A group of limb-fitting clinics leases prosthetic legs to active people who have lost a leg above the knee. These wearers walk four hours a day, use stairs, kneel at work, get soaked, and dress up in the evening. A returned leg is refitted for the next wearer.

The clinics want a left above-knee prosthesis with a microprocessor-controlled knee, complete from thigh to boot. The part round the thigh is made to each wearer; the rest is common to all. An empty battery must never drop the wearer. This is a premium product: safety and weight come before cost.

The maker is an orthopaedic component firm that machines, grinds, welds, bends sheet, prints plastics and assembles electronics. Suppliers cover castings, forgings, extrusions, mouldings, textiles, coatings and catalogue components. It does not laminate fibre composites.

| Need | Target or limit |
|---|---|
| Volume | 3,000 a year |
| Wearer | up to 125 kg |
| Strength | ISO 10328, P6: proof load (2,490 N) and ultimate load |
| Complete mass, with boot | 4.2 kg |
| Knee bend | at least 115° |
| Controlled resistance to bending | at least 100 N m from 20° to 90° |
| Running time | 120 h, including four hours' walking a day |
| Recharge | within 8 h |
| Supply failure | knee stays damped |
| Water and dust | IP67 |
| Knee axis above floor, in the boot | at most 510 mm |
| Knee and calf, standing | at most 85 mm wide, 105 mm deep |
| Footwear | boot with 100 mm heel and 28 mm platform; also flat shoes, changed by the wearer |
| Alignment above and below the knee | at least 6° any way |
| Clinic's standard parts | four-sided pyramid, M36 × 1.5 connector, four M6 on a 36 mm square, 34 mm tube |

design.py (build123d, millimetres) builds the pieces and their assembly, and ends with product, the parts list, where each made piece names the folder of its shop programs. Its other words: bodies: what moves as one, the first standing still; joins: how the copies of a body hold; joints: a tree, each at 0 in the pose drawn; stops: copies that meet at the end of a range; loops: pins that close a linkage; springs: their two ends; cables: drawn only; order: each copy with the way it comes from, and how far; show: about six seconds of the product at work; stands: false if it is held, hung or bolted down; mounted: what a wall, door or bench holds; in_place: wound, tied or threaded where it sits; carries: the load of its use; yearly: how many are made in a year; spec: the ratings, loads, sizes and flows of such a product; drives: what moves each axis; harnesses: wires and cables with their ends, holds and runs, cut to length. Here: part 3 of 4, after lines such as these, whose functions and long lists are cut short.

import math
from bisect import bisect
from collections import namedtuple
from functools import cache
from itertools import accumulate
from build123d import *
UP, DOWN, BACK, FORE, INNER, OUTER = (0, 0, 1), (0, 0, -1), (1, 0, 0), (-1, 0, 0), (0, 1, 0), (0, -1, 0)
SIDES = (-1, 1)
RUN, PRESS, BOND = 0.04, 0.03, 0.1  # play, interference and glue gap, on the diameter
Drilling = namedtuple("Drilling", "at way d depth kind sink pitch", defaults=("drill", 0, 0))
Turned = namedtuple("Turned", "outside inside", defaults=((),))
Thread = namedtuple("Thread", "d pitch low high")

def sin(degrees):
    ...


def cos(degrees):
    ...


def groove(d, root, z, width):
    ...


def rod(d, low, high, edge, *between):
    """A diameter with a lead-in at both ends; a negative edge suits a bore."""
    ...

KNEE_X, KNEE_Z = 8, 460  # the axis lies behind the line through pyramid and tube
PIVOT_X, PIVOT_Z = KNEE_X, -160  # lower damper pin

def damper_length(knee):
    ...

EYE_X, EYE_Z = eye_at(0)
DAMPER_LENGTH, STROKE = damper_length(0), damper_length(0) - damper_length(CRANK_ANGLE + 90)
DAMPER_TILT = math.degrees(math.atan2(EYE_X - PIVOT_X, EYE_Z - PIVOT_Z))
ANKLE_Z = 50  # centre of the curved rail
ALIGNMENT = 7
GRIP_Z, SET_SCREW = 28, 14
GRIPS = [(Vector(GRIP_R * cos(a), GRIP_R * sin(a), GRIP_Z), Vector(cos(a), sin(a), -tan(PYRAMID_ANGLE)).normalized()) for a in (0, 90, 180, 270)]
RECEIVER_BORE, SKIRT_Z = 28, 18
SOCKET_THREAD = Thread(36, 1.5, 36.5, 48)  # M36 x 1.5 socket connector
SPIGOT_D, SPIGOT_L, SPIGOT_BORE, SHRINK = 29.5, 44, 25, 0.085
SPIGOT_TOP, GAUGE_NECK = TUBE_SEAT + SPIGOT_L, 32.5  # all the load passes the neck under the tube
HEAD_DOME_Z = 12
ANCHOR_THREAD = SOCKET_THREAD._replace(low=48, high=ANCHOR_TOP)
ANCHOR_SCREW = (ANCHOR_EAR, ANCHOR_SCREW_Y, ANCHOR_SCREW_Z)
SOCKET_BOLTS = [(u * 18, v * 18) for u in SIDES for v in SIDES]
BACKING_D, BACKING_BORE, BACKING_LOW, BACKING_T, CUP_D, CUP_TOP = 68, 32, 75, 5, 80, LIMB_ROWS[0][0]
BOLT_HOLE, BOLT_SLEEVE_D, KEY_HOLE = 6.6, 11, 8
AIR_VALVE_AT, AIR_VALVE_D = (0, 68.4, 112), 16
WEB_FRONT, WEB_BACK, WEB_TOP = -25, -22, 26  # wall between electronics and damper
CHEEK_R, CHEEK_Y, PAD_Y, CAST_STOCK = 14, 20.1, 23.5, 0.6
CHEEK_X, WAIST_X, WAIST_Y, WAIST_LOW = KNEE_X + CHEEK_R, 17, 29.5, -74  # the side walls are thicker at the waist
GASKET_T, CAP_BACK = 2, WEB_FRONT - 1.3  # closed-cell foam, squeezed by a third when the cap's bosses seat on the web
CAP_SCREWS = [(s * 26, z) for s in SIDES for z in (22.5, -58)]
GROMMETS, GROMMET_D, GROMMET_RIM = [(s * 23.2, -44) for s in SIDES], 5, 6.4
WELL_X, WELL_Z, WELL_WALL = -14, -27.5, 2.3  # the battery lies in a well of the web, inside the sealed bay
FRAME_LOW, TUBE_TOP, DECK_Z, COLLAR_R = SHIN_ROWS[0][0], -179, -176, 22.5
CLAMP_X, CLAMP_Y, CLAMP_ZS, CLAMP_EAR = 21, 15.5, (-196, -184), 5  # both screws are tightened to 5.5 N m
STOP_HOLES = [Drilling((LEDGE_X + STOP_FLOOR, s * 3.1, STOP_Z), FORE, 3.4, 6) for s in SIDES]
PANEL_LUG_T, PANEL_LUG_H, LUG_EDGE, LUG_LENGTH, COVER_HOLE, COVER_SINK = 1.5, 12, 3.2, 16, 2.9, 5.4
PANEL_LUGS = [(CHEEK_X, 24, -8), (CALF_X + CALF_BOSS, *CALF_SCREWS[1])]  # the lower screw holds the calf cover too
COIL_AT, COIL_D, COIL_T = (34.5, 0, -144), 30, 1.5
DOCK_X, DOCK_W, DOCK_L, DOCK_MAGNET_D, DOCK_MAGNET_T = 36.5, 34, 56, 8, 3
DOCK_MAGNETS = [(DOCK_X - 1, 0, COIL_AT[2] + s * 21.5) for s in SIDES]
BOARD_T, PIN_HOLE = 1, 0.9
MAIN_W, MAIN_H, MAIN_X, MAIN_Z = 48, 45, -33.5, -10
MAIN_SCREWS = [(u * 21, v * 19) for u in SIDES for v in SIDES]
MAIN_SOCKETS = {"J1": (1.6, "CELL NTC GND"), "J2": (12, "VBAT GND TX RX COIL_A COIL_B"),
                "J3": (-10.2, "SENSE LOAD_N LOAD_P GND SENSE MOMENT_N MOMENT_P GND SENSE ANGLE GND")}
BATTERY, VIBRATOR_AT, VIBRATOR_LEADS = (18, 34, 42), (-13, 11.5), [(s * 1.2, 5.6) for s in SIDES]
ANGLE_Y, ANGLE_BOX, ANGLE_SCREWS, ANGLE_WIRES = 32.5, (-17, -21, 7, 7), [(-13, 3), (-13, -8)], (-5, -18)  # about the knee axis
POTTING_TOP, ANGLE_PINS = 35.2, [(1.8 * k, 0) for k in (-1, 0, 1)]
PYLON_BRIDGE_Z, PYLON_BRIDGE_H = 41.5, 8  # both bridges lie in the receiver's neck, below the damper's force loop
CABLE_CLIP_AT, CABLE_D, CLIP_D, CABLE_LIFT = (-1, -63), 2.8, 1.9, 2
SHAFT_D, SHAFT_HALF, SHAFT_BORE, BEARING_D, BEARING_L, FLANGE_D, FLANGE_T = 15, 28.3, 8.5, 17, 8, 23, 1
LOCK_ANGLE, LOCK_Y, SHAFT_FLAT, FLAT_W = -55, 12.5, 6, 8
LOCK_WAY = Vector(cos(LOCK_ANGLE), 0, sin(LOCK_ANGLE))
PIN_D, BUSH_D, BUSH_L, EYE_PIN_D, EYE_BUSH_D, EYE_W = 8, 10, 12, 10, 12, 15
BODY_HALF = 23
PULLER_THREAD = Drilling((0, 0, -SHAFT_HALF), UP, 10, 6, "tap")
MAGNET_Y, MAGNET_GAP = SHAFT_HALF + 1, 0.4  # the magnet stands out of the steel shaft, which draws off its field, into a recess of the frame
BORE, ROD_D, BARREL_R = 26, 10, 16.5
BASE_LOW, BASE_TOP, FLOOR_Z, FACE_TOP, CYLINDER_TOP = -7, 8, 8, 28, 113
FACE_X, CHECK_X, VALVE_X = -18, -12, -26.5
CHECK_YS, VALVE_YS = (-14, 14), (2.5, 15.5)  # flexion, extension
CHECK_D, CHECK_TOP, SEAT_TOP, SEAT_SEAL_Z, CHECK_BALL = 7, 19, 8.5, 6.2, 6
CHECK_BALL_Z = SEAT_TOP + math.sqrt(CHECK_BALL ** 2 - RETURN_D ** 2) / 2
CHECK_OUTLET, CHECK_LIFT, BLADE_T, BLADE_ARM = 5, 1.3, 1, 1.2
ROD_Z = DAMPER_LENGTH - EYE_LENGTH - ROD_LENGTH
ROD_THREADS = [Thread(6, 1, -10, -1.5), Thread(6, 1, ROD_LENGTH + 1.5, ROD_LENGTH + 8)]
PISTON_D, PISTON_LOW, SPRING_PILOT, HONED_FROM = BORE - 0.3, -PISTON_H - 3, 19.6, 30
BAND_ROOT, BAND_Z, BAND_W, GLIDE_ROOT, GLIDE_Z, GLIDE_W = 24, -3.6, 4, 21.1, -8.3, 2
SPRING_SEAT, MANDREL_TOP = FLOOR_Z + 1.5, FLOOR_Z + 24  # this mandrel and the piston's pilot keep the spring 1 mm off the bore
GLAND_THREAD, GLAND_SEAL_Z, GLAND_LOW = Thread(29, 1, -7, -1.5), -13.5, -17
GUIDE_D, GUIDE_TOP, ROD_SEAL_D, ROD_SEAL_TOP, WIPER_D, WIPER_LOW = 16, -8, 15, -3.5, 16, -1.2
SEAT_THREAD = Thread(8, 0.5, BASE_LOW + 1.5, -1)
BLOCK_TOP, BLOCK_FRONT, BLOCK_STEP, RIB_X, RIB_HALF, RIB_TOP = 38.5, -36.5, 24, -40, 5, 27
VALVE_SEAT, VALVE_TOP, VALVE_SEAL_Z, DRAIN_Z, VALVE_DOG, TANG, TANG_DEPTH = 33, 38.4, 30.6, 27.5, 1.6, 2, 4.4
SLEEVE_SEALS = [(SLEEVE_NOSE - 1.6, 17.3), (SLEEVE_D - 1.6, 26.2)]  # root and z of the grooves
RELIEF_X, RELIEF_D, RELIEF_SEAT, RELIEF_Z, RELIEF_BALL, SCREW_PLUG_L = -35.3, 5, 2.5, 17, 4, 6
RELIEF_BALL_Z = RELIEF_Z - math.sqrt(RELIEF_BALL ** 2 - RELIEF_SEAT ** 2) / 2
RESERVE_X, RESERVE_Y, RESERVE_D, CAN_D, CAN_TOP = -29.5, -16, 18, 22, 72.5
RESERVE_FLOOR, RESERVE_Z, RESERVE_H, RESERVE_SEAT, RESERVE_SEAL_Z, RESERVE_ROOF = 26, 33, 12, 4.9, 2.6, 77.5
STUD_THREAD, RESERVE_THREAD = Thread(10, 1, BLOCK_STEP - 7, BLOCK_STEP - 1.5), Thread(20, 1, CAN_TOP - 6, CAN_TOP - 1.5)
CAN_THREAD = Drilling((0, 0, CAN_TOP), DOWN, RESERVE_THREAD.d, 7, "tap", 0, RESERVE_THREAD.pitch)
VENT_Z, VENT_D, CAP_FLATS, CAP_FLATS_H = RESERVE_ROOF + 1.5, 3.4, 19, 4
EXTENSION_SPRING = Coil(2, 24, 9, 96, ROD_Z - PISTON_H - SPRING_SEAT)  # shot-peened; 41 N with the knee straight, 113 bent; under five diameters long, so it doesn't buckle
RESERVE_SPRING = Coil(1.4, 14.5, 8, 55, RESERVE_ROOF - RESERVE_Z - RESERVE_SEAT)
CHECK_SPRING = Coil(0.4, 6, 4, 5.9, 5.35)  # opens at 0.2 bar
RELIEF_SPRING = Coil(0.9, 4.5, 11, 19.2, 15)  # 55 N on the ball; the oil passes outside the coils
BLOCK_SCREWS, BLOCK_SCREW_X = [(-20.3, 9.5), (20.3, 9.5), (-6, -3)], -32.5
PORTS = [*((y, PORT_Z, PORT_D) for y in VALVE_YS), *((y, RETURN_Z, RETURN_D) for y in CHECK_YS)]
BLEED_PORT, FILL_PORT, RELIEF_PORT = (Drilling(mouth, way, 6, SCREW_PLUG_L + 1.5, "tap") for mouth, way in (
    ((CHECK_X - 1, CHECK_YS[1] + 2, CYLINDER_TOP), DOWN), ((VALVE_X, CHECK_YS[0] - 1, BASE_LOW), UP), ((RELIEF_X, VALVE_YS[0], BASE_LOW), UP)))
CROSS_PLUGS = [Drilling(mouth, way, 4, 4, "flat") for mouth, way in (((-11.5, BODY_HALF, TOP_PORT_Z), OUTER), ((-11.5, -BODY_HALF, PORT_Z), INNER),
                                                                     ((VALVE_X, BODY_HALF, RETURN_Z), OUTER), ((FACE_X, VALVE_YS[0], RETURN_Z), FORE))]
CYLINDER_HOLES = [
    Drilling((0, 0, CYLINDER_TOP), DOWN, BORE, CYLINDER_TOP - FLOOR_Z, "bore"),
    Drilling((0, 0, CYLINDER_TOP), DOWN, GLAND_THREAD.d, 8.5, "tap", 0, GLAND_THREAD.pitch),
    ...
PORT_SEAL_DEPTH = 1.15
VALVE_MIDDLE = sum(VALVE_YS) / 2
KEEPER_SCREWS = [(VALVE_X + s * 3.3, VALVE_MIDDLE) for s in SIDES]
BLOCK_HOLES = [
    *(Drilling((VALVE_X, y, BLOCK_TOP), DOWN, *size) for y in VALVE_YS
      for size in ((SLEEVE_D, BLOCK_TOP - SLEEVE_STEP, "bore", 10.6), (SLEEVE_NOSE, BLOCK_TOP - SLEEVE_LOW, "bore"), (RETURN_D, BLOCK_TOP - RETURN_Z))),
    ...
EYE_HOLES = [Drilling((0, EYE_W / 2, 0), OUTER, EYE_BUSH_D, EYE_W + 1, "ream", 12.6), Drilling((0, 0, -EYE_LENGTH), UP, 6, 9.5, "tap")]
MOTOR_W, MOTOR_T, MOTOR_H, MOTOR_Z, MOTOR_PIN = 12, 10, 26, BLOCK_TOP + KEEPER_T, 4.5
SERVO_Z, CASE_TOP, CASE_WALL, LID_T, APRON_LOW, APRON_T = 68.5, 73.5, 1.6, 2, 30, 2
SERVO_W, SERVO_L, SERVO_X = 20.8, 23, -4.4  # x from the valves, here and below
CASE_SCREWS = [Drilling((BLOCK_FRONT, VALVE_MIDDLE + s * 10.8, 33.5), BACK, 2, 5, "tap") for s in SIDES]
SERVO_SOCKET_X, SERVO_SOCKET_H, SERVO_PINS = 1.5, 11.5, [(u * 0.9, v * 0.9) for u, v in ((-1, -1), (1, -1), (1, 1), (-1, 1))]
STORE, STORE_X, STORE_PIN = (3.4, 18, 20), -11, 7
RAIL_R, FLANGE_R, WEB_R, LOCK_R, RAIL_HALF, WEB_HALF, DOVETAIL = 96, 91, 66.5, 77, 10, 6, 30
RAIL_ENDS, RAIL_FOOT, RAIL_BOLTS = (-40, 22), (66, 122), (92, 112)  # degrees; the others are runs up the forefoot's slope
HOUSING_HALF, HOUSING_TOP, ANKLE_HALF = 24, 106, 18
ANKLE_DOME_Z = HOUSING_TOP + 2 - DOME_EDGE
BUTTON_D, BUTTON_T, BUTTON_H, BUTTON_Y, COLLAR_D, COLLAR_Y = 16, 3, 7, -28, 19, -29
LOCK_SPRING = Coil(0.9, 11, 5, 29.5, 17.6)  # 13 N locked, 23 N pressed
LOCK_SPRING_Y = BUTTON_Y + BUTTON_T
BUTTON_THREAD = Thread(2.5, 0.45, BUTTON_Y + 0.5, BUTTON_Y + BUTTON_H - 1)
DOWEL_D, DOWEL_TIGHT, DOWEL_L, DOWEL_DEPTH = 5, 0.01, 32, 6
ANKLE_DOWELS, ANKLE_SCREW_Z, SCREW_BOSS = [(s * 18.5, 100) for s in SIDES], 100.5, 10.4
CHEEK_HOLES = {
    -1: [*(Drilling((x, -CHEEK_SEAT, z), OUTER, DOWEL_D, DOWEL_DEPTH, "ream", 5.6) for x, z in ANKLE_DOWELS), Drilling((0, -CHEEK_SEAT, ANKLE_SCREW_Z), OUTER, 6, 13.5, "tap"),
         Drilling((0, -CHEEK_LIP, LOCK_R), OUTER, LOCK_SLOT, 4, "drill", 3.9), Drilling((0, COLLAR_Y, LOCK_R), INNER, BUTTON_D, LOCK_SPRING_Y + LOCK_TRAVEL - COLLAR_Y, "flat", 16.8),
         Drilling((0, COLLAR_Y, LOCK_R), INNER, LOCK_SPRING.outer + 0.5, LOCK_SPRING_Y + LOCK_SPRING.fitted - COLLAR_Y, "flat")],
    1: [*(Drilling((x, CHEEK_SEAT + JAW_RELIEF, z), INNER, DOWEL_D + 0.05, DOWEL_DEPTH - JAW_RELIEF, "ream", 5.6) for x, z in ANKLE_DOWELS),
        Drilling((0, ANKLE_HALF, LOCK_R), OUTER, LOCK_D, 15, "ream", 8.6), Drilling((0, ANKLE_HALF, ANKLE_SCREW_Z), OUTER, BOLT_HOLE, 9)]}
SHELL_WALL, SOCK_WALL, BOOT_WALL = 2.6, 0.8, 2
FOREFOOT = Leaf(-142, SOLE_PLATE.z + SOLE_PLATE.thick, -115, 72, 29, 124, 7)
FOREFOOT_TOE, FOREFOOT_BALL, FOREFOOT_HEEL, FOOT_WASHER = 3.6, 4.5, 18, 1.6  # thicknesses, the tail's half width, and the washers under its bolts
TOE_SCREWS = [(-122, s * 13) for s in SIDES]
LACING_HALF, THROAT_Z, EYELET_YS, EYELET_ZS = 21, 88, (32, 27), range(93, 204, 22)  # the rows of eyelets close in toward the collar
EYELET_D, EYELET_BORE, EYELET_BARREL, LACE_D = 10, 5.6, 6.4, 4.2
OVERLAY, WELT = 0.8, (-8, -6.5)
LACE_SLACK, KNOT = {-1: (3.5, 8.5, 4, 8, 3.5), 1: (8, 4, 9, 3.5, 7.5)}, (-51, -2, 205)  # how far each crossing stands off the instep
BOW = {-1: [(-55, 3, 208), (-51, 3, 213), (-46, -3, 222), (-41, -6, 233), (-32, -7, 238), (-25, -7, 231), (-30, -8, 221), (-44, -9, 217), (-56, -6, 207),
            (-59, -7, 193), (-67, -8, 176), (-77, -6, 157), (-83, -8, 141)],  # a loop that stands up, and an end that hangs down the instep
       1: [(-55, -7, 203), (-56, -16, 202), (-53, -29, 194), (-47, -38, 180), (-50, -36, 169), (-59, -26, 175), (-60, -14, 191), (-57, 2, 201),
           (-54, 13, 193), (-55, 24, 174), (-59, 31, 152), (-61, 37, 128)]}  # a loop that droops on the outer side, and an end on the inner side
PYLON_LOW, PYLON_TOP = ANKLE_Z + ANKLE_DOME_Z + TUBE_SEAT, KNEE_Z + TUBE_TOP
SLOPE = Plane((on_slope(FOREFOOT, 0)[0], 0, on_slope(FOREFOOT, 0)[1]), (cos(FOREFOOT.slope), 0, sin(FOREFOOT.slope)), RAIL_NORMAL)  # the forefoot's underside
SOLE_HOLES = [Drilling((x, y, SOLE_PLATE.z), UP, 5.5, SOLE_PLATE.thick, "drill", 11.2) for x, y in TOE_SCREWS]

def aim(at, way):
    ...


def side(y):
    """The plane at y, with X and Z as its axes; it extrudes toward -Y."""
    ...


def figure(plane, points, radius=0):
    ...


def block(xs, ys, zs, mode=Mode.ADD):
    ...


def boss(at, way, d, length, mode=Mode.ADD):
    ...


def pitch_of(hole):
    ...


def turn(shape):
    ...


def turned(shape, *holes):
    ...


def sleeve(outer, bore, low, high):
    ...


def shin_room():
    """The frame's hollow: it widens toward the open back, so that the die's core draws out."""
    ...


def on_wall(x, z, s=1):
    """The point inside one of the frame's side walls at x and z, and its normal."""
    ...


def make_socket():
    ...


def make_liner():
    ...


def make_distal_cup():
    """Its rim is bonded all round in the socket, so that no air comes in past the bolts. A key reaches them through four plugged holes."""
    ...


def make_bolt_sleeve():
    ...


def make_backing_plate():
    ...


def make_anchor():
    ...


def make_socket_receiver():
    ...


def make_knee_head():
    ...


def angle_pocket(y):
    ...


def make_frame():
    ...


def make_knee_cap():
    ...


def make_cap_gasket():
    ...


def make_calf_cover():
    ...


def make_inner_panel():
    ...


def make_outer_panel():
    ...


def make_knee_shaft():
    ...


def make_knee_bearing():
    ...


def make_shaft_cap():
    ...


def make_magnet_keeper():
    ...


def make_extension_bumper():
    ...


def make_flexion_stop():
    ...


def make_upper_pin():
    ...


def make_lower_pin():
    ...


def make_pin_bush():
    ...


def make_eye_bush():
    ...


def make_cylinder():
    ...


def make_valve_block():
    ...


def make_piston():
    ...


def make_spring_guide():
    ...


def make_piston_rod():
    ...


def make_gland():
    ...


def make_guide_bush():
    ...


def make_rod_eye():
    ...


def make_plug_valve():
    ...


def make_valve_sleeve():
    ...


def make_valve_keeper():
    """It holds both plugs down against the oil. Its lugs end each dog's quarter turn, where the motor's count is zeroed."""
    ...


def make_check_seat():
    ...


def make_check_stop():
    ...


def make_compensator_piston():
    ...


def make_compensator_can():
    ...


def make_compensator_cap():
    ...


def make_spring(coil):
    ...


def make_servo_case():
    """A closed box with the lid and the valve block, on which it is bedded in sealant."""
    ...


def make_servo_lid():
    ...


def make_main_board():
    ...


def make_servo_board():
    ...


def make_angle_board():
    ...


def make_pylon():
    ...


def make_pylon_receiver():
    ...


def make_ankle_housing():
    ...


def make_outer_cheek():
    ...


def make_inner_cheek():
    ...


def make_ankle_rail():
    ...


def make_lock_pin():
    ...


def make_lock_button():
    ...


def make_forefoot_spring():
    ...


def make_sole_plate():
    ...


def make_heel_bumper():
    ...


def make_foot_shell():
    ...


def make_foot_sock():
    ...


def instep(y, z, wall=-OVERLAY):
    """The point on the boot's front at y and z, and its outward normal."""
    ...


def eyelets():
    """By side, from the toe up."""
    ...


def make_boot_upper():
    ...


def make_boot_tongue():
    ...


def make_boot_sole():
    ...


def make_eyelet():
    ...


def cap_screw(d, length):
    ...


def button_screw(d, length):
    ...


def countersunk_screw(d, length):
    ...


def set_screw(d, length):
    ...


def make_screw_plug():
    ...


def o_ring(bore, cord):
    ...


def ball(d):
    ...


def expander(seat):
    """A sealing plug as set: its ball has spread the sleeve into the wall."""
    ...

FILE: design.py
def make_rod_seal():
    """A U-cup, its lips toward the oil."""
    with BuildPart() as cup:
        revolve(figure(Plane.XZ, [(5.1, 0), (4.8, -3.4), (5.1, -4), (5.7, -4), (6.25, -2), (6.8, -4), (7.4, -4), (7.7, -3.4), (7.4, 0)]), Axis.Z)
    return cup.part


def make_wear_band():
    with BuildPart() as band:
        add(sleeve(BORE - RUN, BAND_ROOT, -BAND_W / 2, BAND_W / 2))
        block((0, BORE), (-0.75, 0.75), (-BAND_W, BAND_W), Mode.SUBTRACT)
    return band.part


def make_wiper():
    return turned(Turned(rod(WIPER_D + 0.08, 0, 3, 0.3), [(ROD_D + 1.5, 0), (ROD_D - 0.3, 3)]))


def make_potting():
    """The resin over the angle board; what runs under the board and round its wires isn't drawn."""
    with BuildPart() as resin:
        extrude(angle_pocket(POTTING_TOP), POTTING_TOP - ANGLE_Y - BOARD_T - BOND, OUTER)
        for x, z in ANGLE_SCREWS:
            boss((KNEE_X + x, ANGLE_Y, z), INNER, 3.8, 5, Mode.SUBTRACT)
        boss((KNEE_X + ANGLE_WIRES[0], ANGLE_Y, ANGLE_WIRES[1]), INNER, 6, BOARD_T + 1.2, Mode.SUBTRACT)
    return resin.part


def make_vibrator():
    with BuildPart() as motor:
        turn(Turned(rod(8, 0, 2.7, 0.3)))
        block((-2, 2), (3, VIBRATOR_LEADS[0][1] + 0.6), (0.8, 1.4))
        for x, y in VIBRATOR_LEADS:
            boss((x, y, 1), DOWN, 0.6, BOARD_T + 1.4)
    return motor.part


def make_servo_socket():
    with BuildPart() as socket:
        turn(Turned([(6.5, 0), (6.5, 3.3), (5, 3.3), (5, SERVO_SOCKET_H)], [(0, SERVO_SOCKET_H - 5), (3.6, SERVO_SOCKET_H - 5), (3.6, SERVO_SOCKET_H)]))
        for x, y in SERVO_PINS:
            boss((x, y, 0), DOWN, 0.8, BOARD_T + 0.6)
    return socket.part


def make_reserve_capacitor():
    with BuildPart() as store:
        with Locations((0, 0, -2)):
            Box(*STORE, align=(Align.CENTER, Align.CENTER, Align.MAX))
        for s in SIDES:
            boss((0, s * STORE_PIN, -2), UP, 0.8, BOARD_T + 2.8)
    return store.part


def make_air_valve():
    return turned(Turned([(AIR_VALVE_D, -4), (AIR_VALVE_D, 0), (24, 0), (24, 4), (21, 6), (10, 6), (10, 8), (8, 9)], [(3, -4), (3, 2), (0, 2)]))


def make_valve_motor():
    with BuildPart() as motor:
        Box(MOTOR_W, MOTOR_T, 9, align=(Align.CENTER, Align.CENTER, Align.MIN))
        with BuildSketch():
            Circle(MOTOR_W / 2 - 0.05)
            Rectangle(MOTOR_W, MOTOR_T, mode=Mode.INTERSECT)
        extrude(amount=MOTOR_H)
        boss((0, 0, 0), DOWN, 4, 0.7)
        boss((0, 0, -1), UP, 3.04, 7, Mode.SUBTRACT)
        for s in SIDES:
            boss((s * MOTOR_PIN, 0, MOTOR_H), UP, 0.8, SERVO_Z + BOARD_T + 0.8 - MOTOR_Z - MOTOR_H)
    return motor.part


def make_motor_shaft():
    low = VALVE_TOP - TANG_DEPTH + 0.3 - MOTOR_Z
    with BuildPart() as shaft:
        boss((0, 0, low), UP, 3, 6 - low)
        for s in SIDES:
            block((-2, 2), (s * TANG / 2, s * 2), (low, -2), Mode.SUBTRACT)
    return shaft.part


def make_grommet():
    wall = WEB_BACK - WEB_FRONT
    return turned(Turned(rod(GROMMET_RIM, -1.2, wall + 1.2, 0.5, *groove(GROMMET_RIM, GROMMET_D, wall / 2, wall)), [(CABLE_D, -1.2), (CABLE_D, wall + 1.2)]))


def make_cable_clip():
    with BuildPart() as clip:
        block((-4, 4), (-4, 4), (0, 0.8))
        boss((0, -2, CABLE_LIFT), INNER, CLIP_D + 1.6, 4)
        boss((0, -2, CABLE_LIFT), INNER, CLIP_D, 4, Mode.SUBTRACT)
        block((-0.5, 0.5), (-2, 2), (CABLE_LIFT, 6), Mode.SUBTRACT)
    return clip.part


def make_battery():
    with BuildPart() as pack:
        Box(*BATTERY, align=(Align.MAX, Align.CENTER, Align.CENTER))
        fillet(pack.edges().filter_by(Axis.Z), 2)
    return pack.part


def make_pylon_bridge():
    """A ring of foil: gauges on opposite sides are added for the load, and subtracted for the bending moment."""
    return sleeve(RECEIVER_BORE - 0.04, RECEIVER_BORE - 1.2, -PYLON_BRIDGE_H / 2, PYLON_BRIDGE_H / 2)


def make_key_plug():
    return turned(Turned(rod(KEY_HOLE + 0.6, BACKING_LOW + BACKING_T, CUP_TOP, 0.5)))


def make_toe_nut():
    with BuildPart() as nut:
        with BuildSketch():
            RegularPolygon(4, 6, major_radius=False)
        extrude(amount=6.2)
        add(turned(Turned([(8, 0), (9.3, 0.5), (9.3, 4.2), (7.9, 4.7), (7.5, 4.7), (6.4, 6.2)], [(5, 0), (5, 6.2)])), mode=Mode.INTERSECT)
    return nut.part


# ================================================================ places
KNEE, ANKLE = Pos(0, 0, KNEE_Z), Pos(0, 0, ANKLE_Z)
DAMPER = KNEE * Pos(PIVOT_X, 0, PIVOT_Z) * Rot(0, DAMPER_TILT, 0)
DOMES = [KNEE * Pos(0, 0, HEAD_DOME_Z), ANKLE * Pos(0, 0, ANKLE_DOME_Z)]
SHAFT = KNEE * Plane((KNEE_X, 0, 0), LOCK_WAY, INNER).location
EYE_PIN, PIVOT_PIN = (KNEE * Plane((x, 0, z), BACK, INNER).location for x, z in ((EYE_X, EYE_Z), (PIVOT_X, PIVOT_Z)))
VALVES, CHECKS = ([DAMPER * Pos(x, y) for y in ys] for x, ys in ((VALVE_X, VALVE_YS), (CHECK_X, CHECK_YS)))
RESERVE, RELIEF = DAMPER * Pos(RESERVE_X, RESERVE_Y), DAMPER * Pos(RELIEF_X, VALVE_YS[0])
SERVO = DAMPER * Pos(VALVE_X, 0, SERVO_Z)
MAIN = KNEE * Plane((MAIN_X, 0, MAIN_Z), OUTER, FORE).location
LOCK, CLAMP = ANKLE * aim((0, 0, LOCK_R), INNER), ANKLE * aim((0, ANKLE_HALF, ANKLE_SCREW_Z), INNER)
CLIP = KNEE * Plane((CABLE_CLIP_AT[0], -WAIST_Y, CABLE_CLIP_AT[1]), BACK, INNER).location


def at(place, *point):
    return [round(v, 3) for v in (place * Pos(*point)).position]


if __name__ == "__main__":
    set_m8, bush, m2, eyelet = set_screw(8, SET_SCREW), make_pin_bush(), cap_screw(2, 5), make_eyelet()
    assembly = Compound(children=[
        KNEE * make_socket(),  # Socket-1
        KNEE * make_liner(),  # Liner-1
        KNEE * make_distal_cup(),  # Distal cup-1
        KNEE * aim(AIR_VALVE_AT, INNER) * make_air_valve(),  # Air valve-1
        KNEE * make_anchor(),  # Anchor-1
        KNEE * Pos(0, 0, BACKING_LOW) * make_backing_plate(),  # Backing plate-1
        *[KNEE * Pos(x, y, BACKING_LOW + BACKING_T) * countersunk_screw(6, 20) for x, y in SOCKET_BOLTS],  # Socket bolt
        *[KNEE * Pos(x, y) * make_bolt_sleeve() for x, y in SOCKET_BOLTS],  # Bolt sleeve
        *[KNEE * Pos(x, y) * make_key_plug() for x, y in SOCKET_BOLTS],  # Key plug
        KNEE * aim(ANCHOR_SCREW, BACK) * cap_screw(5, 20),  # Anchor screw-1
        DOMES[0] * make_socket_receiver(),  # Socket receiver-1
        *[dome * aim(tip + out * SET_SCREW, out) * set_m8 for dome in DOMES for tip, out in GRIPS],  # Alignment screw
        KNEE * make_knee_head(),  # Knee head-1
        SHAFT * make_knee_shaft(),  # Knee shaft-1
        SHAFT * aim((SHAFT_FLAT + 5, 0, LOCK_Y), BACK) * set_screw(5, 5),  # Shaft screw-1
        SHAFT * Pos(0, 0, MAGNET_Y) * make_magnet_keeper(),  # Magnet keeper-1
        SHAFT * Pos(0, 0, MAGNET_Y - 3) * turned(Turned(rod(6, 0, 3, 0.15))),  # Angle magnet-1
        KNEE * make_frame(),  # Frame-1
        *[KNEE * aim((KNEE_X, s * CHEEK_Y, 0), (0, s, 0)) * make_knee_bearing() for s in SIDES],  # Knee bearing
        KNEE * aim((KNEE_X, -SHAFT_HALF - 0.3, 0), OUTER) * make_shaft_cap(),  # Shaft cap-1
        KNEE * make_extension_bumper(),  # Extension bumper-1
        KNEE * make_flexion_stop(),  # Flexion stop-1
        *[KNEE * aim(hole.at, BACK) * cap_screw(3, 8) for hole in STOP_HOLES],  # Stop screw
        *[KNEE * aim((CLAMP_X, -CLAMP_Y, z), OUTER) * cap_screw(5, 30) for z in CLAMP_ZS],  # Clamp screw
        KNEE * make_knee_cap(),  # Knee cap-1
        KNEE * Plane.YZ.offset(WEB_FRONT - GASKET_T).location * make_cap_gasket(),  # Cap gasket-1
        *[KNEE * aim((WEB_FRONT, y, z), BACK) * sleeve(3.5, 2.5, -5, 0) for y, z in CAP_SCREWS],  # Cap insert
        *[KNEE * aim((WEB_BACK, y, z), BACK) * button_screw(2.5, 8) for y, z in CAP_SCREWS],  # Cap screw
        KNEE * make_calf_cover(),  # Calf cover-1
        *[KNEE * aim((x + PANEL_LUG_T, s * y, z), BACK) * button_screw(2.5, 6) for x, y, z in PANEL_LUGS[:1] for s in SIDES],  # Panel screw
        *[KNEE * aim((x + PANEL_LUG_T, s * y, z), BACK) * button_screw(2.5, 8) for x, y, z in PANEL_LUGS[1:] for s in SIDES],  # Calf screw
        KNEE * make_outer_panel(),  # Outer panel-1
        KNEE * make_inner_panel(),  # Inner panel-1
        EYE_PIN * Rot(180, 0, 0) * make_upper_pin(),  # Upper pin-1
        PIVOT_PIN * make_lower_pin(),  # Lower pin-1
        EYE_PIN * Pos(0, 0, -EYE_W / 2) * make_eye_bush(),  # Eye bush-1
        *[DAMPER * aim((0, s * BODY_HALF, 0), (0, -s, 0)) * bush for s in SIDES],  # Pin bush
        DAMPER * make_cylinder(),  # Cylinder-1
        DAMPER * make_spring_guide(),  # Spring guide-1
        DAMPER * Pos(0, 0, SPRING_SEAT) * make_spring(EXTENSION_SPRING),  # Extension spring-1
        DAMPER * Pos(0, 0, ROD_Z) * make_piston(),  # Piston-1
        DAMPER * Pos(0, 0, ROD_Z + GLIDE_Z) * o_ring(20.8, 1.8),  # Piston seal-1
        DAMPER * Pos(0, 0, ROD_Z + GLIDE_Z) * sleeve(BORE, BORE - 2, -GLIDE_W / 2, GLIDE_W / 2),  # Glide ring-1
        DAMPER * Pos(0, 0, ROD_Z + BAND_Z) * make_wear_band(),  # Wear band-1
        DAMPER * Pos(0, 0, ROD_Z) * make_piston_rod(),  # Piston rod-1
        DAMPER * Pos(0, 0, DAMPER_LENGTH) * make_rod_eye(),  # Rod eye-1
        DAMPER * Pos(0, 0, CYLINDER_TOP) * make_gland(),  # Gland-1
        DAMPER * Pos(0, 0, CYLINDER_TOP + GLAND_SEAL_Z) * o_ring(24.5, 1.5),  # Gland seal-1
        DAMPER * Pos(0, 0, CYLINDER_TOP) * make_guide_bush(),  # Guide bush-1
        DAMPER * Pos(0, 0, CYLINDER_TOP + ROD_SEAL_TOP) * make_rod_seal(),  # Rod seal-1
        DAMPER * Pos(0, 0, CYLINDER_TOP + WIPER_LOW) * make_wiper(),  # Wiper-1
        *[DAMPER * aim(port.at, -Vector(port.way)) * make_screw_plug() for port in (BLEED_PORT, FILL_PORT, RELIEF_PORT)],  # Screw plug
        *[DAMPER * aim(plug.at, plug.way) * expander(plug) for plug in CROSS_PLUGS],  # Cross plug
        *[check * make_check_seat() for check in CHECKS],  # Check seat
        *[check * Pos(0, 0, SEAT_SEAL_Z) * o_ring(5.3, 1) for check in CHECKS],  # Seat seal
        *[check * Pos(0, 0, BASE_LOW + 0.8) * o_ring(6.5, 1) for check in CHECKS],  # Head seal
        *[check * Pos(0, 0, CHECK_BALL_Z) * ball(CHECK_BALL) for check in CHECKS],  # Check ball
        *[check * Pos(0, 0, CHECK_TOP - BLADE_ARM - CHECK_SPRING.fitted) * make_spring(CHECK_SPRING) for check in CHECKS],  # Check spring
        *[check * Pos(0, 0, CHECK_TOP) * side(BLADE_T / 2).location * make_check_stop() for check in CHECKS],  # Check stop
        DAMPER * make_valve_block(),  # Valve block-1
        *[DAMPER * aim((FACE_X - PORT_SEAL_DEPTH / 2, y, z), BACK) * o_ring(4, 1.5) for y, z, _ in PORTS],  # Port seal
        *[DAMPER * aim((BLOCK_SCREW_X, y, z), FORE) * cap_screw(3, 20) for y, z in BLOCK_SCREWS],  # Block screw
        *[valve * make_plug_valve() for valve in VALVES],  # Plug valve
        *[valve * Pos(0, 0, VALVE_SEAL_Z) * o_ring(4.1, 1) for valve in VALVES],  # Valve seal
        *[valve * make_valve_sleeve() for valve in VALVES],  # Valve sleeve
        *[valve * Pos(0, 0, SLEEVE_SEALS[0][1]) * o_ring(7.5, 1) for valve in VALVES],  # Nose seal
        *[valve * Pos(0, 0, SLEEVE_SEALS[1][1]) * o_ring(8.2, 1) for valve in VALVES],  # Sleeve seal
        DAMPER * make_valve_keeper(),  # Valve keeper-1
        *[DAMPER * Pos(x, y, MOTOR_Z) * countersunk_screw(2, 6) for x, y in KEEPER_SCREWS],  # Keeper screw
        RELIEF * Pos(0, 0, RELIEF_BALL_Z) * ball(RELIEF_BALL),  # Relief ball-1
        RELIEF * Pos(0, 0, BASE_LOW + SCREW_PLUG_L) * make_spring(RELIEF_SPRING),  # Relief spring-1
        RESERVE * make_compensator_can(),  # Compensator can-1
        RESERVE * Pos(0, 0, BLOCK_STEP - 0.8) * o_ring(8.5, 1),  # Can seal-1
        RESERVE * Pos(0, 0, RESERVE_Z) * make_compensator_piston(),  # Compensator piston-1
        RESERVE * Pos(0, 0, RESERVE_Z + RESERVE_SEAL_Z) * o_ring(15.2, 1.5),  # Compensator seal-1
        RESERVE * Pos(0, 0, RESERVE_Z + RESERVE_SEAT) * make_spring(RESERVE_SPRING),  # Compensator spring-1
        RESERVE * make_compensator_cap(),  # Compensator cap-1
        RESERVE * Pos(0, 0, VENT_Z) * turned(Turned([(8, 0), (8, 0.3)])),  # Vent membrane-1
        DAMPER * make_servo_case(),  # Servo case-1
        *[DAMPER * aim(hole.at, FORE) * Pos(0, 0, APRON_T - 0.05) * cap_screw(2, 6) for hole in CASE_SCREWS],  # Case screw
        *[valve * Pos(0, 0, MOTOR_Z) * make_valve_motor() for valve in VALVES],  # Valve motor
        *[valve * Pos(0, 0, MOTOR_Z) * make_motor_shaft() for valve in VALVES],  # Motor shaft
        SERVO * make_servo_board(),  # Servo board-1
        SERVO * Pos(SERVO_SOCKET_X, VALVE_MIDDLE, BOARD_T) * make_servo_socket(),  # Servo socket-1
        SERVO * Pos(STORE_X, VALVE_MIDDLE) * make_reserve_capacitor(),  # Reserve capacitor-1
        DAMPER * Pos(VALVE_X + SERVO_X, VALVE_MIDDLE, CASE_TOP) * make_servo_lid(),  # Servo lid-1
        MAIN * make_main_board(),  # Main board-1
        *[MAIN * Pos(u, v, BOARD_T) * m2 for u, v in MAIN_SCREWS],  # Board screw
        MAIN * Pos(*VIBRATOR_AT, BOARD_T) * make_vibrator(),  # Vibrator-1
        KNEE * Pos(WELL_X, 0, WELL_Z) * make_battery(),  # Battery-1
        KNEE * Pos(KNEE_X, 0, 0) * side(ANGLE_Y + BOARD_T).location * make_angle_board(),  # Angle board-1
        *[KNEE * aim((KNEE_X + x, ANGLE_Y + BOARD_T, z), INNER) * m2 for x, z in ANGLE_SCREWS],  # Board screw
        KNEE * make_potting(),  # Potting-1
        *[KNEE * aim((WEB_FRONT, y, z), BACK) * make_grommet() for y, z in GROMMETS],  # Grommet
        KNEE * aim(COIL_AT, FORE) * sleeve(COIL_D, 10, 0, COIL_T),  # Charging coil-1
        *[KNEE * aim(spot, FORE) * turned(Turned(rod(DOCK_MAGNET_D, 0, DOCK_MAGNET_T, 0.15))) for spot in DOCK_MAGNETS],  # Charger magnet
        CLIP * make_cable_clip(),  # Cable clip-1
        DOMES[1] * Pos(0, 0, PYLON_BRIDGE_Z) * make_pylon_bridge(),  # Pylon bridge-1
        Pos(0, 0, PYLON_LOW) * make_pylon(),  # Pylon-1
        DOMES[1] * make_pylon_receiver(),  # Pylon receiver-1
        ANKLE * make_ankle_housing(),  # Ankle housing-1
        ANKLE * make_outer_cheek(),  # Outer cheek-1
        ANKLE * make_inner_cheek(),  # Inner cheek-1
        *[ANKLE * aim((x, -DOWEL_L / 2, z), INNER) * turned(Turned(rod(DOWEL_D + DOWEL_TIGHT, 0, DOWEL_L, 0.5))) for x, z in ANKLE_DOWELS],  # Ankle dowel
        CLAMP * cap_screw(6, 40),  # Ankle screw-1
        LOCK * make_lock_pin(),  # Lock pin-1
        LOCK * Pos(0, 0, BUTTON_Y) * make_lock_button(),  # Lock button-1
        LOCK * Pos(0, 0, LOCK_SPRING_Y) * make_spring(LOCK_SPRING),  # Lock spring-1
        ANKLE * make_ankle_rail(),  # Ankle rail-1
        Pos() * make_forefoot_spring(),  # Forefoot spring-1
        *[SLOPE.location * aim((run, 0, 0), DOWN) * sleeve(16, 8.4, 0, FOOT_WASHER) for run in RAIL_BOLTS],  # Foot washer
        *[SLOPE.location * aim((run, 0, -FOOT_WASHER), DOWN) * button_screw(8, 20) for run in RAIL_BOLTS],  # Foot bolt
        Pos() * make_sole_plate(),  # Sole plate-1
        *[aim(hole.at, DOWN) * countersunk_screw(5, 16) for hole in SOLE_HOLES],  # Toe screw
        *[Pos(x, y, FOREFOOT.z + FOREFOOT_TOE) * make_toe_nut() for x, y in TOE_SCREWS],  # Toe nut
        SLOPE.location * make_heel_bumper(),  # Heel bumper-1
        Pos() * make_foot_sock(),  # Foot sock-1
        Pos() * make_foot_shell(),  # Foot shell-1
        Pos() * make_boot_sole(),  # Boot sole-1
        Pos() * make_boot_upper(),  # Boot upper-1
        Pos() * make_boot_tongue(),  # Boot tongue-1
        *[aim(*spot) * eyelet for s in SIDES for spot in eyelets()[s]],  # Eyelet
    ])


# ================================================================ product
def made(name, material, finish, *threads):
    return name, {"folder": name.lower().replace(" ", "_"), "material": material, "finish": finish, **({"threads": list(threads)} if threads else {})}


def male(thread):
    return {"male": True, "d": thread.d, "pitch": thread.pitch, "from": [0, 0, thread.low], "to": [0, 0, thread.high]}


def female(*holes):
    return [{"male": False, "d": h.d, "pitch": pitch_of(h), "from": list(h.at), "to": list(Vector(h.at) + Vector(h.way) * h.depth)} for h in holes if h.kind == "tap"]


def unit(name, material, finish, grams):
    return {"bought": name, "material": material, "finish": finish, "grams": grams}


def seal(size):
    return {"bought": f"ORING {size}", "material": "rubber NBR"}


def copies(name, *numbers):
    return [f"{name}-{k}" for k in numbers]


def one(*names):
    return [f"{name}-1" for name in names]


def put(names, way, travel):
    return {"put": names, "from": list(way), "travel": travel}


def joint(name, kind, on, moves, point, axis, span, **more):
    return {"name": name, "type": kind, "on": on, "moves": moves, "at": point, "axis": list(axis), "range": span, **more}


ALLOY, STAINLESS, HARD, BRONZE = "aluminium 7075-T6", "stainless steel 303", "stainless steel 420", "phosphor bronze"
TITANIUM, GREY = "titanium Ti-6Al-4V", "#7b7a78 anodised"
GLITTER, DARK, ANODISED, BLACKENED = "#9c9da0 paint", "#3d3b36 paint", "#333230 anodised", "blackened steel"
BOOT, CARBON = "laced platform ankle boot, left", "carbon fibre laminate"
MOTOR = "N20 gear motor 3 V 0.4 A, 150:1, 100 rpm, 0.06 N m at stall, with tanged shaft and magnet wheel"
ROD_WAY, ROD_BACK = Vector(sin(DAMPER_TILT), 0, cos(DAMPER_TILT)), Vector(cos(DAMPER_TILT), 0, -sin(DAMPER_TILT))
GRIP_JOINTS = [(f"grip {4 * level + k + 1}", f"Alignment screw-{4 * level + k + 1}", body, DOMES[level], *GRIPS[k]) for level, body in enumerate(("thigh", "shin")) for k in range(4)]
BACKED_OFF = 1260
# A pyramid only tilts: its turn is the play with the screws slack, and toe-out is set at the tube clamp and the anchor
TILT = {"tilt": [-ALIGNMENT, ALIGNMENT], "lean": [-ALIGNMENT, ALIGNMENT], "turn": [-ALIGNMENT, ALIGNMENT]}
EYELETS = copies("Eyelet", *range(1, 2 * len(EYELET_ZS) + 1))

def lace(first):
    """One half of the boot lace: down through each eyelet, out from under the facing and across to the next, then through the knot into a loop and a loose end."""
    spots = [eyelets()[first * (-1) ** k][k] for k in range(len(EYELET_ZS))]
    under = BOOT_WALL + OVERLAY + LACE_D / 2

    def off(y, z, lift):
        spot, normal = instep(y, z)
        return spot + normal * lift

    points = [off(0, EYELET_ZS[0], LACE_D)]
    for k, (spot, out) in enumerate(spots):
        s = math.copysign(1, spot.Y)
        points += [off(spot.Y - 5 * s, spot.Z - 2 * bool(k), LACE_D), spot + out * 1.5, spot - out * (under - 1.5), off(spot.Y - 5 * s, spot.Z + 2, -under),
                   off(s * (LACING_HALF - 2), spot.Z + 5, 0.5 - under)]
        if k + 1 < len(spots):
            slack, rise = LACE_SLACK[first][k], EYELET_ZS.step
            points += [off(0, spot.Z + 0.45 * rise, slack - 2), off(-s * LACING_HALF, spot.Z + 0.75 * rise, slack / 2 + 2)]
    points += [KNOT, *BOW[first]]
    return {"d": LACE_D, "finish": "#0c0c0d fabric", "through": [["foot", [round(v, 1) for v in point]] for point in points]}


def oil(knee):
    """How far the oil that the rod displaces lifts the compensator."""
    return round((DAMPER_LENGTH - damper_length(knee)) * (ROD_D / RESERVE_D) ** 2, 1)


def in_knee(*point):
    return at(KNEE, *point)


def side_hold(x, s, z, along, lift=1.4):
    """A dab of glue on the frame's side wall."""
    wall = WAIST_Y if z > WAIST_LOW else on_wall(x, z)[0].Y
    return {"by": "glue", "on": "Frame-1", "at": in_knee(x, s * (wall - lift), z), "along": list(along)}


def front_hold(y, z, along):
    spot, normal = min(shin_room().find_intersection_points(Axis((0, y, z), FORE)), key=lambda hit: hit[0].X)
    return {"by": "glue", "on": "Frame-1", "at": in_knee(*(spot - normal)), "along": list(along)}


def grommet_hold(k):
    return {"by": f"Grommet-{k}", "at": in_knee((WEB_FRONT + WEB_BACK) / 2, *GROMMETS[k - 1]), "along": list(BACK)}


def bridge_wires(a, b):
    cores = zip(MAIN_SOCKETS["J3"][1].split(), "red white green black pink yellow blue grey".split())
    return [[net, f"{a}.{pin}", f"{b}.{pin}", f"AWG28 PTFE {colour}", 0.004] for pin, (net, colour) in enumerate(cores, 1)]


COIL_PLUG, PYLON_PLUG = in_knee(8, -28.6, -86), in_knee(-5.6, 0, FRAME_LOW - 12)  # the pylon's plug hangs out of the clamp's mouth, and then lies in the tube
# Supply rails
#   VBAT   3.7 V, 1 A peak: battery, through its protection circuit and the 1.5 A fuse; charged at 500 mA, in 7 hours, by a Qi receiver, which stops the sender when full or hot
#   +3V3   3.3 V, 30 mA: regulator on the main board, for controller, radio, motion sensor, converter and sounder
#   SENSE  3.3 V, 15 mA: +3V3, switched on while the leg moves
#   VMOT   3.4 V, 0.8 A peak: VBAT through a diode on the servo board, backed by the reserve capacitor. If the supply or the main board's messages stop,
#          it turns the flexion valve to stance damping and opens the extension valve, which takes 0.25 J, or 0.12 C with both motors at stall
#   STORE  5 V from a charge pump, or 4.1 V while walking on an empty cell. It feeds VMOT through a 3.0 V regulator and a diode, and keeps the
#          Hall latches over 2.5 V down to 3.2 V
# A day with four hours of walking takes 2.31 Wh of the pack's 11.8: valves 1.67 (12,000 strides, two settings each), sensors 0.37, controllers and radio 0.27
# Loads and sensors
#   two valve motors, 0.4 A each at stall: a DRV8837 each on the servo board, soldered to it; harness Drive, to a sealed socket in the lid
#   their encoders: two Hall latches each on the servo board, 10 mA while the bridges are awake
#   vibrator and sounder: a MOSFET each on the main board; both act through the sealed cap
#   knee angle: AS5600 on the angle board, potted in a blind pocket, to an analogue input; harness Sensors
#   load and ankle moment: two strain bridges in the pylon's receiver, to the ADS1220; harnesses Sensors and Pylon, with a sealed plug between them
# The looms are laid and glued in the empty frame; the servo's angled plug is screwed on while the damper is held behind it.
# The wires are sealed in the grommets, and the coil's plug in a sleeve, after the test; the sealant is not drawn
HARNESSES = [
    {"name": "Battery", "after": "Board screw-4",
     "ends": {"main": {"board": "Main board-1", "ref": "J1"},
              "pack": {"on": "Battery-1", "by": "lead", "at": in_knee(WELL_X - BATTERY[0], -MAIN_SOCKETS["J1"][0], WELL_Z - BATTERY[2] / 2 + 1), "out": list(FORE), "row": list(OUTER), "pitch": 1}},
     "runs": [["main", 20, "pack"]],
     "wires": [["CELL", "main.1", "pack.1", "AWG28 silicone red", 0.5], ["NTC", "main.2", "pack.2", "AWG28 silicone yellow"], ["GND", "main.3", "pack.3", "AWG28 silicone black", 0.5]]},
    {"name": "Drive", "after": "Board screw-4",
     "ends": {"main": {"board": "Main board-1", "ref": "J2", "fitted_in_place": True},
              "servo": {"on": "Servo socket-1", "by": "M5 4", "at": at(SERVO, SERVO_SOCKET_X, VALVE_MIDDLE, BOARD_T + SERVO_SOCKET_H), "out": list(ROD_WAY), "exit": list(OUTER)},
              "coil": {"on": "Frame-1", "by": "PicoBlade 2", "at": COIL_PLUG, "out": list(UP), "row": list(BACK), "mates": "Coil.plug"}},
     "holds": {"seal": grommet_hold(1), "top": side_hold(-8, -1, -45, BACK), "clip": {"by": "Cable clip-1", "at": at(CLIP, 0, 0, CABLE_LIFT), "along": list(DOWN)}},
     "runs": [["main", 24, "seal", 78, "servo"], ["seal", 18, "top", 23, "clip", 24, "coil"]],
     "wires": [["VBAT", "main.1", "servo.1", "AWG28 silicone red", 0.4], ["GND", "main.2", "servo.2", "AWG28 silicone black", 0.4],
               ["TX>RX", "main.3", "servo.3", "AWG30 silicone yellow"], ["RX>TX", "main.4", "servo.4", "AWG30 silicone blue"],
               ["COIL_A", "main.5", "coil.1", "AWG28 silicone white", 0.6], ["COIL_B", "main.6", "coil.2", "AWG28 silicone grey", 0.6]]},
    {"name": "Coil", "after": "@calf",
     "ends": {"plug": {"on": "Frame-1", "by": "PicoBlade 2", "at": COIL_PLUG, "out": list(DOWN), "row": list(BACK), "mates": "Drive.coil"},
              "coil": {"on": "Charging coil-1", "by": "lead", "at": in_knee(COIL_AT[0] - COIL_T / 2, -COIL_D / 2, COIL_AT[2]), "out": list(OUTER), "row": list(UP), "pitch": 1}},
     "holds": {"wall": side_hold(12, -1, -112, DOWN, 1)},
     "runs": [["plug", 28, "wall", 50, "coil"]],
     "wires": [["COIL_A", "plug.1", "coil.1", "AWG28 silicone white", 0.6], ["COIL_B", "plug.2", "coil.2", "AWG28 silicone grey", 0.6]]},
    {"name": "Sensors", "after": "Board screw-4",
     "ends": {"main": {"board": "Main board-1", "ref": "J3", "fitted_in_place": True}, "angle": {"board": "Angle board-1", "ref": "J1"},
              "pylon": {"on": "Pylon receiver-1", "by": "M8 8", "at": PYLON_PLUG, "out": list(UP), "mates": "Pylon.plug"}},
     "holds": {"seal": grommet_hold(2), "top": side_hold(-8, 1, -45, BACK), "waist": side_hold(-1, 1, -66, DOWN),
               "bay": side_hold(-18, 1, -122, (-0.4, -0.1, -1), 1.2), "foot": front_hold(13, -160, DOWN),
               "deck": {"by": "glue", "on": "Frame-1", "at": in_knee(-19, 6, DECK_Z + 1), "along": [0.7, -0.7, 0]}},
     "runs": [["main", 25, "seal", 18, "top", 26, "waist", 65, "bay", 50, "foot", 26, "deck", 31, "pylon"], ["top", 36, "angle"]],
     "wires": [*bridge_wires("main", "pylon"),
               ["SENSE", "main.9", "angle.1", "AWG32 PTFE orange", 0.007], ["ANGLE", "main.10", "angle.2", "AWG32 PTFE violet"], ["GND", "main.11", "angle.3", "AWG32 PTFE brown", 0.007]]},
    {"name": "Pylon", "after": "Pylon bridge-1",
     "ends": {"plug": {"on": "Pylon receiver-1", "by": "M8 8", "at": PYLON_PLUG, "out": list(DOWN), "mates": "Sensors.pylon"},
              "bridge": {"on": "Pylon bridge-1", "by": "lead", "at": at(DOMES[1], RECEIVER_BORE / 2 - 0.7, 0, PYLON_BRIDGE_Z), "out": list(FORE), "row": list(INNER), "pitch": 1}},
     "holds": {"wall": {"by": "glue", "on": "Pylon receiver-1", "at": at(DOMES[1], SPIGOT_BORE / 2 - 0.9, 0, SPIGOT_TOP - 10), "along": list(DOWN)}},
     "runs": [["plug", 70, "wall", 50, "bridge"]],  # the slack hangs in the tube, so that the plug is mated with the knee held off
     "wires": bridge_wires("plug", "bridge")},
]

product = {
    "name": "Above-knee prosthesis with a microprocessor knee",
    "yearly": 3000,  # knee, pylon and foot are series products; only the socket is made to its wearer
    "pieces": dict([
        made("Socket", "PA12", GLITTER), made("Distal cup", "PC-ABS", "white plastic"), made("Backing plate", ALLOY, "aluminium"), made("Bolt sleeve", STAINLESS, "stainless steel"),
        made("Anchor", ALLOY, GLITTER, male(ANCHOR_THREAD) | {"male": False}),
        made("Socket receiver", TITANIUM, GREY, male(SOCKET_THREAD)), made("Pylon receiver", TITANIUM, GREY),
        made("Knee head", TITANIUM, GREY), made("Knee shaft", HARD, "stainless steel", *female(PULLER_THREAD)), made("Magnet keeper", ALLOY, "aluminium"),
        made("Frame", "aluminium A356", DARK),
        made("Shaft cap", "acetal (POM)", "black plastic"), made("Extension bumper", "TPU", "black rubber"),  # 55 Shore D
        made("Flexion stop", "PBT-GF30", "black plastic"), made("Knee cap", "PC-ABS", DARK), made("Cap gasket", "foam", "black rubber"),
        made("Calf cover", "PC-ABS", DARK), made("Outer panel", "PC-ABS", GLITTER), made("Inner panel", "PC-ABS", GLITTER),
        made("Upper pin", HARD, "stainless steel"), made("Lower pin", HARD, BLACKENED),
        made("Cylinder", ALLOY, ANODISED, *female(*CYLINDER_HOLES)), made("Valve block", ALLOY, "aluminium", *female(*BLOCK_HOLES)),
        made("Piston", ALLOY, "aluminium", *female(Drilling((0, 0, 0), DOWN, 6, -PISTON_LOW, "tap"))),
        made("Spring guide", "acetal (POM)", "white plastic"), made("Check stop", "stainless steel 304", "stainless steel"),
        made("Piston rod", HARD, "chrome", *map(male, ROD_THREADS)), made("Rod eye", ALLOY, "aluminium", *female(*EYE_HOLES)),
        made("Gland", ALLOY, ANODISED, male(GLAND_THREAD)), made("Guide bush", BRONZE, "bronze"), made("Check seat", STAINLESS, "stainless steel", male(SEAT_THREAD)),
        made("Plug valve", HARD, "stainless steel"), made("Valve sleeve", HARD, "stainless steel"), made("Valve keeper", BRONZE, "bronze"),
        made("Compensator can", ALLOY, ANODISED, male(STUD_THREAD), *female(CAN_THREAD)), made("Compensator piston", "acetal (POM)", "white plastic"),
        made("Compensator cap", ALLOY, ANODISED, male(RESERVE_THREAD)),
        *(made(f"{name} spring", "spring steel", "steel") for name in ("Extension", "Check", "Relief")),  # in oil
        *(made(f"{name} spring", "stainless steel 304", "stainless steel") for name in ("Compensator", "Lock")),  # in damp air
        made("Servo case", "PBT-GF30", "black plastic"), made("Servo lid", "PBT-GF30", "black plastic"),
        *(made(f"{name} board", "FR4", "green plastic") for name in ("Main", "Servo", "Angle")),
        made("Pylon", ALLOY, "aluminium"), made("Ankle housing", TITANIUM, GREY), made("Outer cheek", ALLOY, ANODISED, *female(*CHEEK_HOLES[-1])),
        made("Inner cheek", ALLOY, ANODISED), made("Ankle rail", ALLOY, "aluminium"),
        made("Lock pin", HARD, "stainless steel", male(BUTTON_THREAD)),
        made("Lock button", STAINLESS, "stainless steel", *female(Drilling((0, 0, 0), UP, BUTTON_THREAD.d, BUTTON_H, "tap"))),
        made("Heel bumper", "rubber NR", "blue rubber"),  # 65 Shore A
        made("Foot shell", "silicone", "#d9a878 plastic"),
    ]) | {
        "Alignment screw": {"bought": "ISO4026 M8x14"}, "Shaft screw": {"bought": "ISO4026 M5x5"}, "Socket bolt": {"bought": "ISO10642 M6x20"},
        "Anchor screw": {"bought": "ISO4762 M5x20"}, "Clamp screw": {"bought": "ISO4762 M5x30"}, "Block screw": {"bought": "ISO4762 M3x20"},
        "Ankle screw": {"bought": "ISO4762 M6x40"}, "Case screw": {"bought": "ISO4762 M2x6"}, "Board screw": {"bought": "ISO4762 M2x5"},
        "Stop screw": {"bought": "ISO4762 M3x8"}, "Toe screw": {"bought": "ISO10642 M5x16"}, "Toe nut": {"bought": "ISO7040 M5"}, "Foot bolt": {"bought": "ISO7380 M8x20"},
        "Foot washer": {"bought": "ISO7089 M8"},
        "Panel screw": {"bought": "ISO7380 M2.5x6"}, "Calf screw": {"bought": "ISO7380 M2.5x8"}, "Keeper screw": {"bought": "ISO10642 M2x6"},
        "Cap screw": {"bought": "ISO7380 M2.5x8"}, "Cap insert": {"bought": "INSERT M2.5x5"},
        "Ankle dowel": unit("hardened dowel pin 5 m6 x 32, ISO 8734, martensitic stainless steel C1, 460 to 560 HV", HARD, "stainless steel", 4.8),
        "Check ball": {"bought": "BALL 6"}, "Relief ball": {"bought": "BALL 4"},
        "Angle magnet": {"bought": "MAGNET 6x3"},  # N45, magnetised across its diameter
        "Charger magnet": {"bought": "MAGNET 8x3"},  # one north and one south pole outward
        "Knee bearing": unit("flanged bush 15 x 17 x 9, ISO 3547, bronze lined with PTFE", BRONZE, "bronze", 5.2),
        "Eye bush": unit("plain bush 10 x 12 x 15, ISO 3547, bronze lined with PTFE", BRONZE, "bronze", 4.1),
        "Pin bush": unit("plain bush 8 x 10 x 12, ISO 3547, bronze lined with PTFE", BRONZE, "bronze", 2.7),
        "Glide ring": unit("piston glide ring for a 26 mm bore, filled PTFE, 400 bar", "PTFE", "brown plastic", 0.4),
        "Wear band": unit("split piston wear band 26 x 24 x 4, filled PTFE", "PTFE", "brown plastic", 0.8),
        "Key plug": unit("flush blanking plug for an 8 mm hole", "silicone", "grey rubber", 0.2),
        "Nose seal": seal("7.5x1"), "Sleeve seal": seal("8.2x1"),
        "Piston seal": seal("20.8x1.8"), "Gland seal": seal("24.5x1.5"), "Seat seal": seal("5.3x1"), "Can seal": seal("8.5x1"),
        "Head seal": seal("6.5x1"), "Port seal": seal("4x1.5"), "Valve seal": seal("4.1x1"), "Compensator seal": seal("15.2x1.5"),
        "Rod seal": unit("polyurethane U-cup rod seal 10 x 15 x 4, 400 bar", "TPU", "blue rubber", 0.4),
        "Wiper": unit("press-in rod wiper 10 x 16 x 3", "rubber NBR", "black rubber", 0.6),
        "Screw plug": unit("screw plug M6 x 6 with bonded seal, 400 bar", "stainless steel 303", "stainless steel", 2.6) | {"threads": [male(Thread(6, 1, -SCREW_PLUG_L, 0))]},
        "Vent membrane": unit("self-adhesive vent 8 mm, ePTFE film on polyester, IP67", "PET", "white plastic", 0.02),
        "Liner": unit("transfemoral silicone liner with three sealing lips, cut to length", "silicone", "grey rubber", 390),
        "Potting": unit("polyurethane potting resin", "resin", "black plastic", 1.4),
        "Servo socket": unit("M5 socket, 4 pins, for a board, IP67", "brass C360", "steel", 1.6),
        "Reserve capacitor": unit("supercapacitor 0.22 F 5.5 V, 0.2 Ohm, 20 x 18 x 3.4", "aluminium 1050-H14", "aluminium", 1.5),
        "Cross plug": unit("expander sealing plug 4 x 4, 350 bar", "stainless steel 303", "stainless steel", 0.4),
        "Air valve": unit("one-way suction socket valve with release button", "ABS", "black plastic", 6),
        "Valve motor": unit(MOTOR, "steel", "steel", 10), "Motor shaft": unit(MOTOR, "steel", "steel", 0.6),
        "Vibrator": unit("coin vibration motor 8 x 2.7, 3 V 70 mA, self-adhesive, with two solder pins", "steel", "steel", 0.9),
        "Battery": unit("lithium-ion pack of two 903442 cells in parallel, 3.7 V 3200 mAh, with protection circuit, thermistor and leads", "lithium-ion cell", "blue plastic", 57),
        "Charging coil": unit("inductive receiver coil 30 mm, 12 uH, 1 A, on ferrite, with leads", "copper", "copper", 5),
        "Pylon bridge": unit("two full strain gauge bridges 1 kOhm for tubes, axial and bending, sealed, with leads", "polyimide", "#c8822a plastic", 0.6),
        "Grommet": unit("sealing grommet for a 5 mm hole", "silicone", "black rubber", 0.2),
        "Cable clip": unit("self-adhesive cable clip for 2 mm", "PA6", "black plastic", 0.1),
        "Forefoot spring": unit("prosthetic toe spring, carbon-epoxy laminate, split toe, size 23, category for 125 kg", CARBON, "#1c1c1e plastic", 72),
        "Sole plate": unit("prosthetic sole spring, carbon-epoxy laminate, split toe, size 23, category for 125 kg", CARBON, "#1c1c1e plastic", 55),
        "Foot sock": unit("foot sock of polyethylene fibre", "fabric", "black fabric", 15),
        "Boot sole": unit(BOOT, "rubber", "black rubber", 430), "Boot upper": unit(BOOT, "leather", "#101012 paint", 130),
        "Boot tongue": unit(BOOT, "leather", "#101012 paint", 10), "Eyelet": unit(BOOT, "brass C260", "blackened steel", 0.6),
    },
    "bodies": {
        "thigh": one("Socket"),
        "head": one("Knee head", "Knee shaft", "Shaft screw", "Magnet keeper", "Angle magnet", "Upper pin"),
        "shin": [*one("Frame", "Shaft cap", "Extension bumper", "Flexion stop", "Knee cap", "Cap gasket", "Calf cover", "Outer panel", "Inner panel", "Lower pin",
                      "Main board", "Vibrator", "Battery", "Angle board", "Potting", "Charging coil", "Cable clip", "Pylon bridge", "Pylon", "Pylon receiver"),
                 *(c for name in ("Knee bearing", "Stop screw", "Clamp screw", "Panel screw", "Calf screw", "Grommet", "Charger magnet") for c in copies(name, 1, 2)),
                 *copies("Cap screw", 1, 2, 3, 4), *copies("Cap insert", 1, 2, 3, 4), *copies("Board screw", *range(1, 7))],
        "damper": [*one("Cylinder", "Spring guide", "Extension spring", "Gland", "Gland seal", "Guide bush", "Rod seal", "Wiper", "Valve block", "Valve keeper", "Relief ball", "Relief spring",
                        "Compensator can", "Can seal", "Compensator spring", "Compensator cap", "Vent membrane", "Servo case", "Servo board", "Servo socket",
                        "Reserve capacitor", "Servo lid"), *copies("Pin bush", 1, 2), *copies("Port seal", 1, 2, 3, 4), *copies("Cross plug", 1, 2, 3, 4),
                   *copies("Block screw", 1, 2, 3), *copies("Screw plug", 1, 2, 3),
                   *(c for name in ("Check seat", "Seat seal", "Head seal", "Check ball", "Check spring", "Check stop", "Valve sleeve", "Nose seal", "Sleeve seal",
                                    "Keeper screw", "Case screw", "Valve motor") for c in copies(name, 1, 2))],
        "rod": one("Piston rod", "Piston", "Piston seal", "Glide ring", "Wear band", "Rod eye", "Eye bush"),
        "flexion plug": ["Plug valve-1", "Valve seal-1", "Motor shaft-1"],
        "extension plug": ["Plug valve-2", "Valve seal-2", "Motor shaft-2"],
        "compensator": one("Compensator piston", "Compensator seal"),
        "ankle": [*one("Ankle housing", "Outer cheek", "Lock spring"), *copies("Ankle dowel", 1, 2)],
        "jaw": one("Inner cheek"), "clamp": one("Ankle screw"),
        "lock": one("Lock pin", "Lock button"),
        "foot": [*one("Ankle rail", "Forefoot spring", "Sole plate", "Heel bumper", "Foot sock", "Foot shell", "Boot sole", "Boot upper"),
                 *copies("Foot bolt", 1, 2), *copies("Foot washer", 1, 2), *copies("Toe screw", 1, 2), *copies("Toe nut", 1, 2), *EYELETS],
        "tongue": one("Boot tongue"),
        **{name: [copy] for name, copy, *_ in GRIP_JOINTS},
    },
    "joins": [  # every thread in metal, and the far end of each damper pin, also takes locking compound, which is not listed
        ["Distal cup-1", "Socket-1", "glue"], ["Air valve-1", "Socket-1", "glue"],
        *(join for k in (1, 2, 3, 4) for join in ([f"Bolt sleeve-{k}", "Socket-1", "glue"], [f"Key plug-{k}", "Distal cup-1", "press"])),
        ["Liner-1", "Socket-1", "press"],  # its lips press on the wall all round, and the suction below them holds the leg on
        ["Magnet keeper-1", "Knee shaft-1", "glue"], ["Angle magnet-1", "Magnet keeper-1", "glue"],
        ["Shaft cap-1", "Frame-1", "press"],  # the outer panel keeps it from creeping out
        ["Extension bumper-1", "Frame-1", "glue"], ["Battery-1", "Frame-1", "glue"], ["Cap gasket-1", "Frame-1", "glue"],
        ["Charging coil-1", "Calf cover-1", "glue"], ["Socket receiver-1", "Anchor-1", "clamp"],
        ["Pylon-1", "Frame-1", "clamp"], ["Pylon receiver-1", "Pylon-1", "press"], ["Pylon bridge-1", "Pylon receiver-1", "glue"],
        ["Vibrator-1", "Main board-1", "glue"], ["Vibrator-1", "Main board-1", "solder"], ["Potting-1", "Frame-1", "glue"],
        # The plugs drop into their holes, and a punch spreads their barbed sleeves into the wall
        *([f"Cross plug-{k}", "Cylinder-1" if k < 3 else "Valve block-1", "press"] for k in (1, 2, 3, 4)),
        *([insert, "Knee cap-1", "press"] for insert in copies("Cap insert", 1, 2, 3, 4)),
        ["Upper pin-1", "Knee head-1", "press"], ["Lower pin-1", "Frame-1", "press"], ["Eye bush-1", "Rod eye-1", "press"],
        ["Guide bush-1", "Gland-1", "press"], ["Wiper-1", "Gland-1", "press"], ["Vent membrane-1", "Compensator cap-1", "glue"],
        ["Servo case-1", "Valve block-1", "glue"], ["Servo lid-1", "Servo case-1", "glue"], ["Servo socket-1", "Servo lid-1", "glue"],
        ["Servo socket-1", "Servo board-1", "solder"], ["Reserve capacitor-1", "Servo board-1", "solder"], ["Heel bumper-1", "Forefoot spring-1", "glue"],
        ["Cable clip-1", "Frame-1", "glue"], ["Boot tongue-1", "Boot upper-1", "sew"],
        *(join for k in (1, 2) for join in (
            [f"Knee bearing-{k}", "Frame-1", "press"], [f"Pin bush-{k}", "Cylinder-1", "press"], [f"Charger magnet-{k}", "Calf cover-1", "glue"],
            [f"Valve motor-{k}", "Servo case-1", "glue"], [f"Valve motor-{k}", "Servo board-1", "solder"],
            [f"Ankle dowel-{k}", "Ankle housing-1", "press"], [f"Ankle dowel-{k}", "Outer cheek-1", "press"])),
    ],
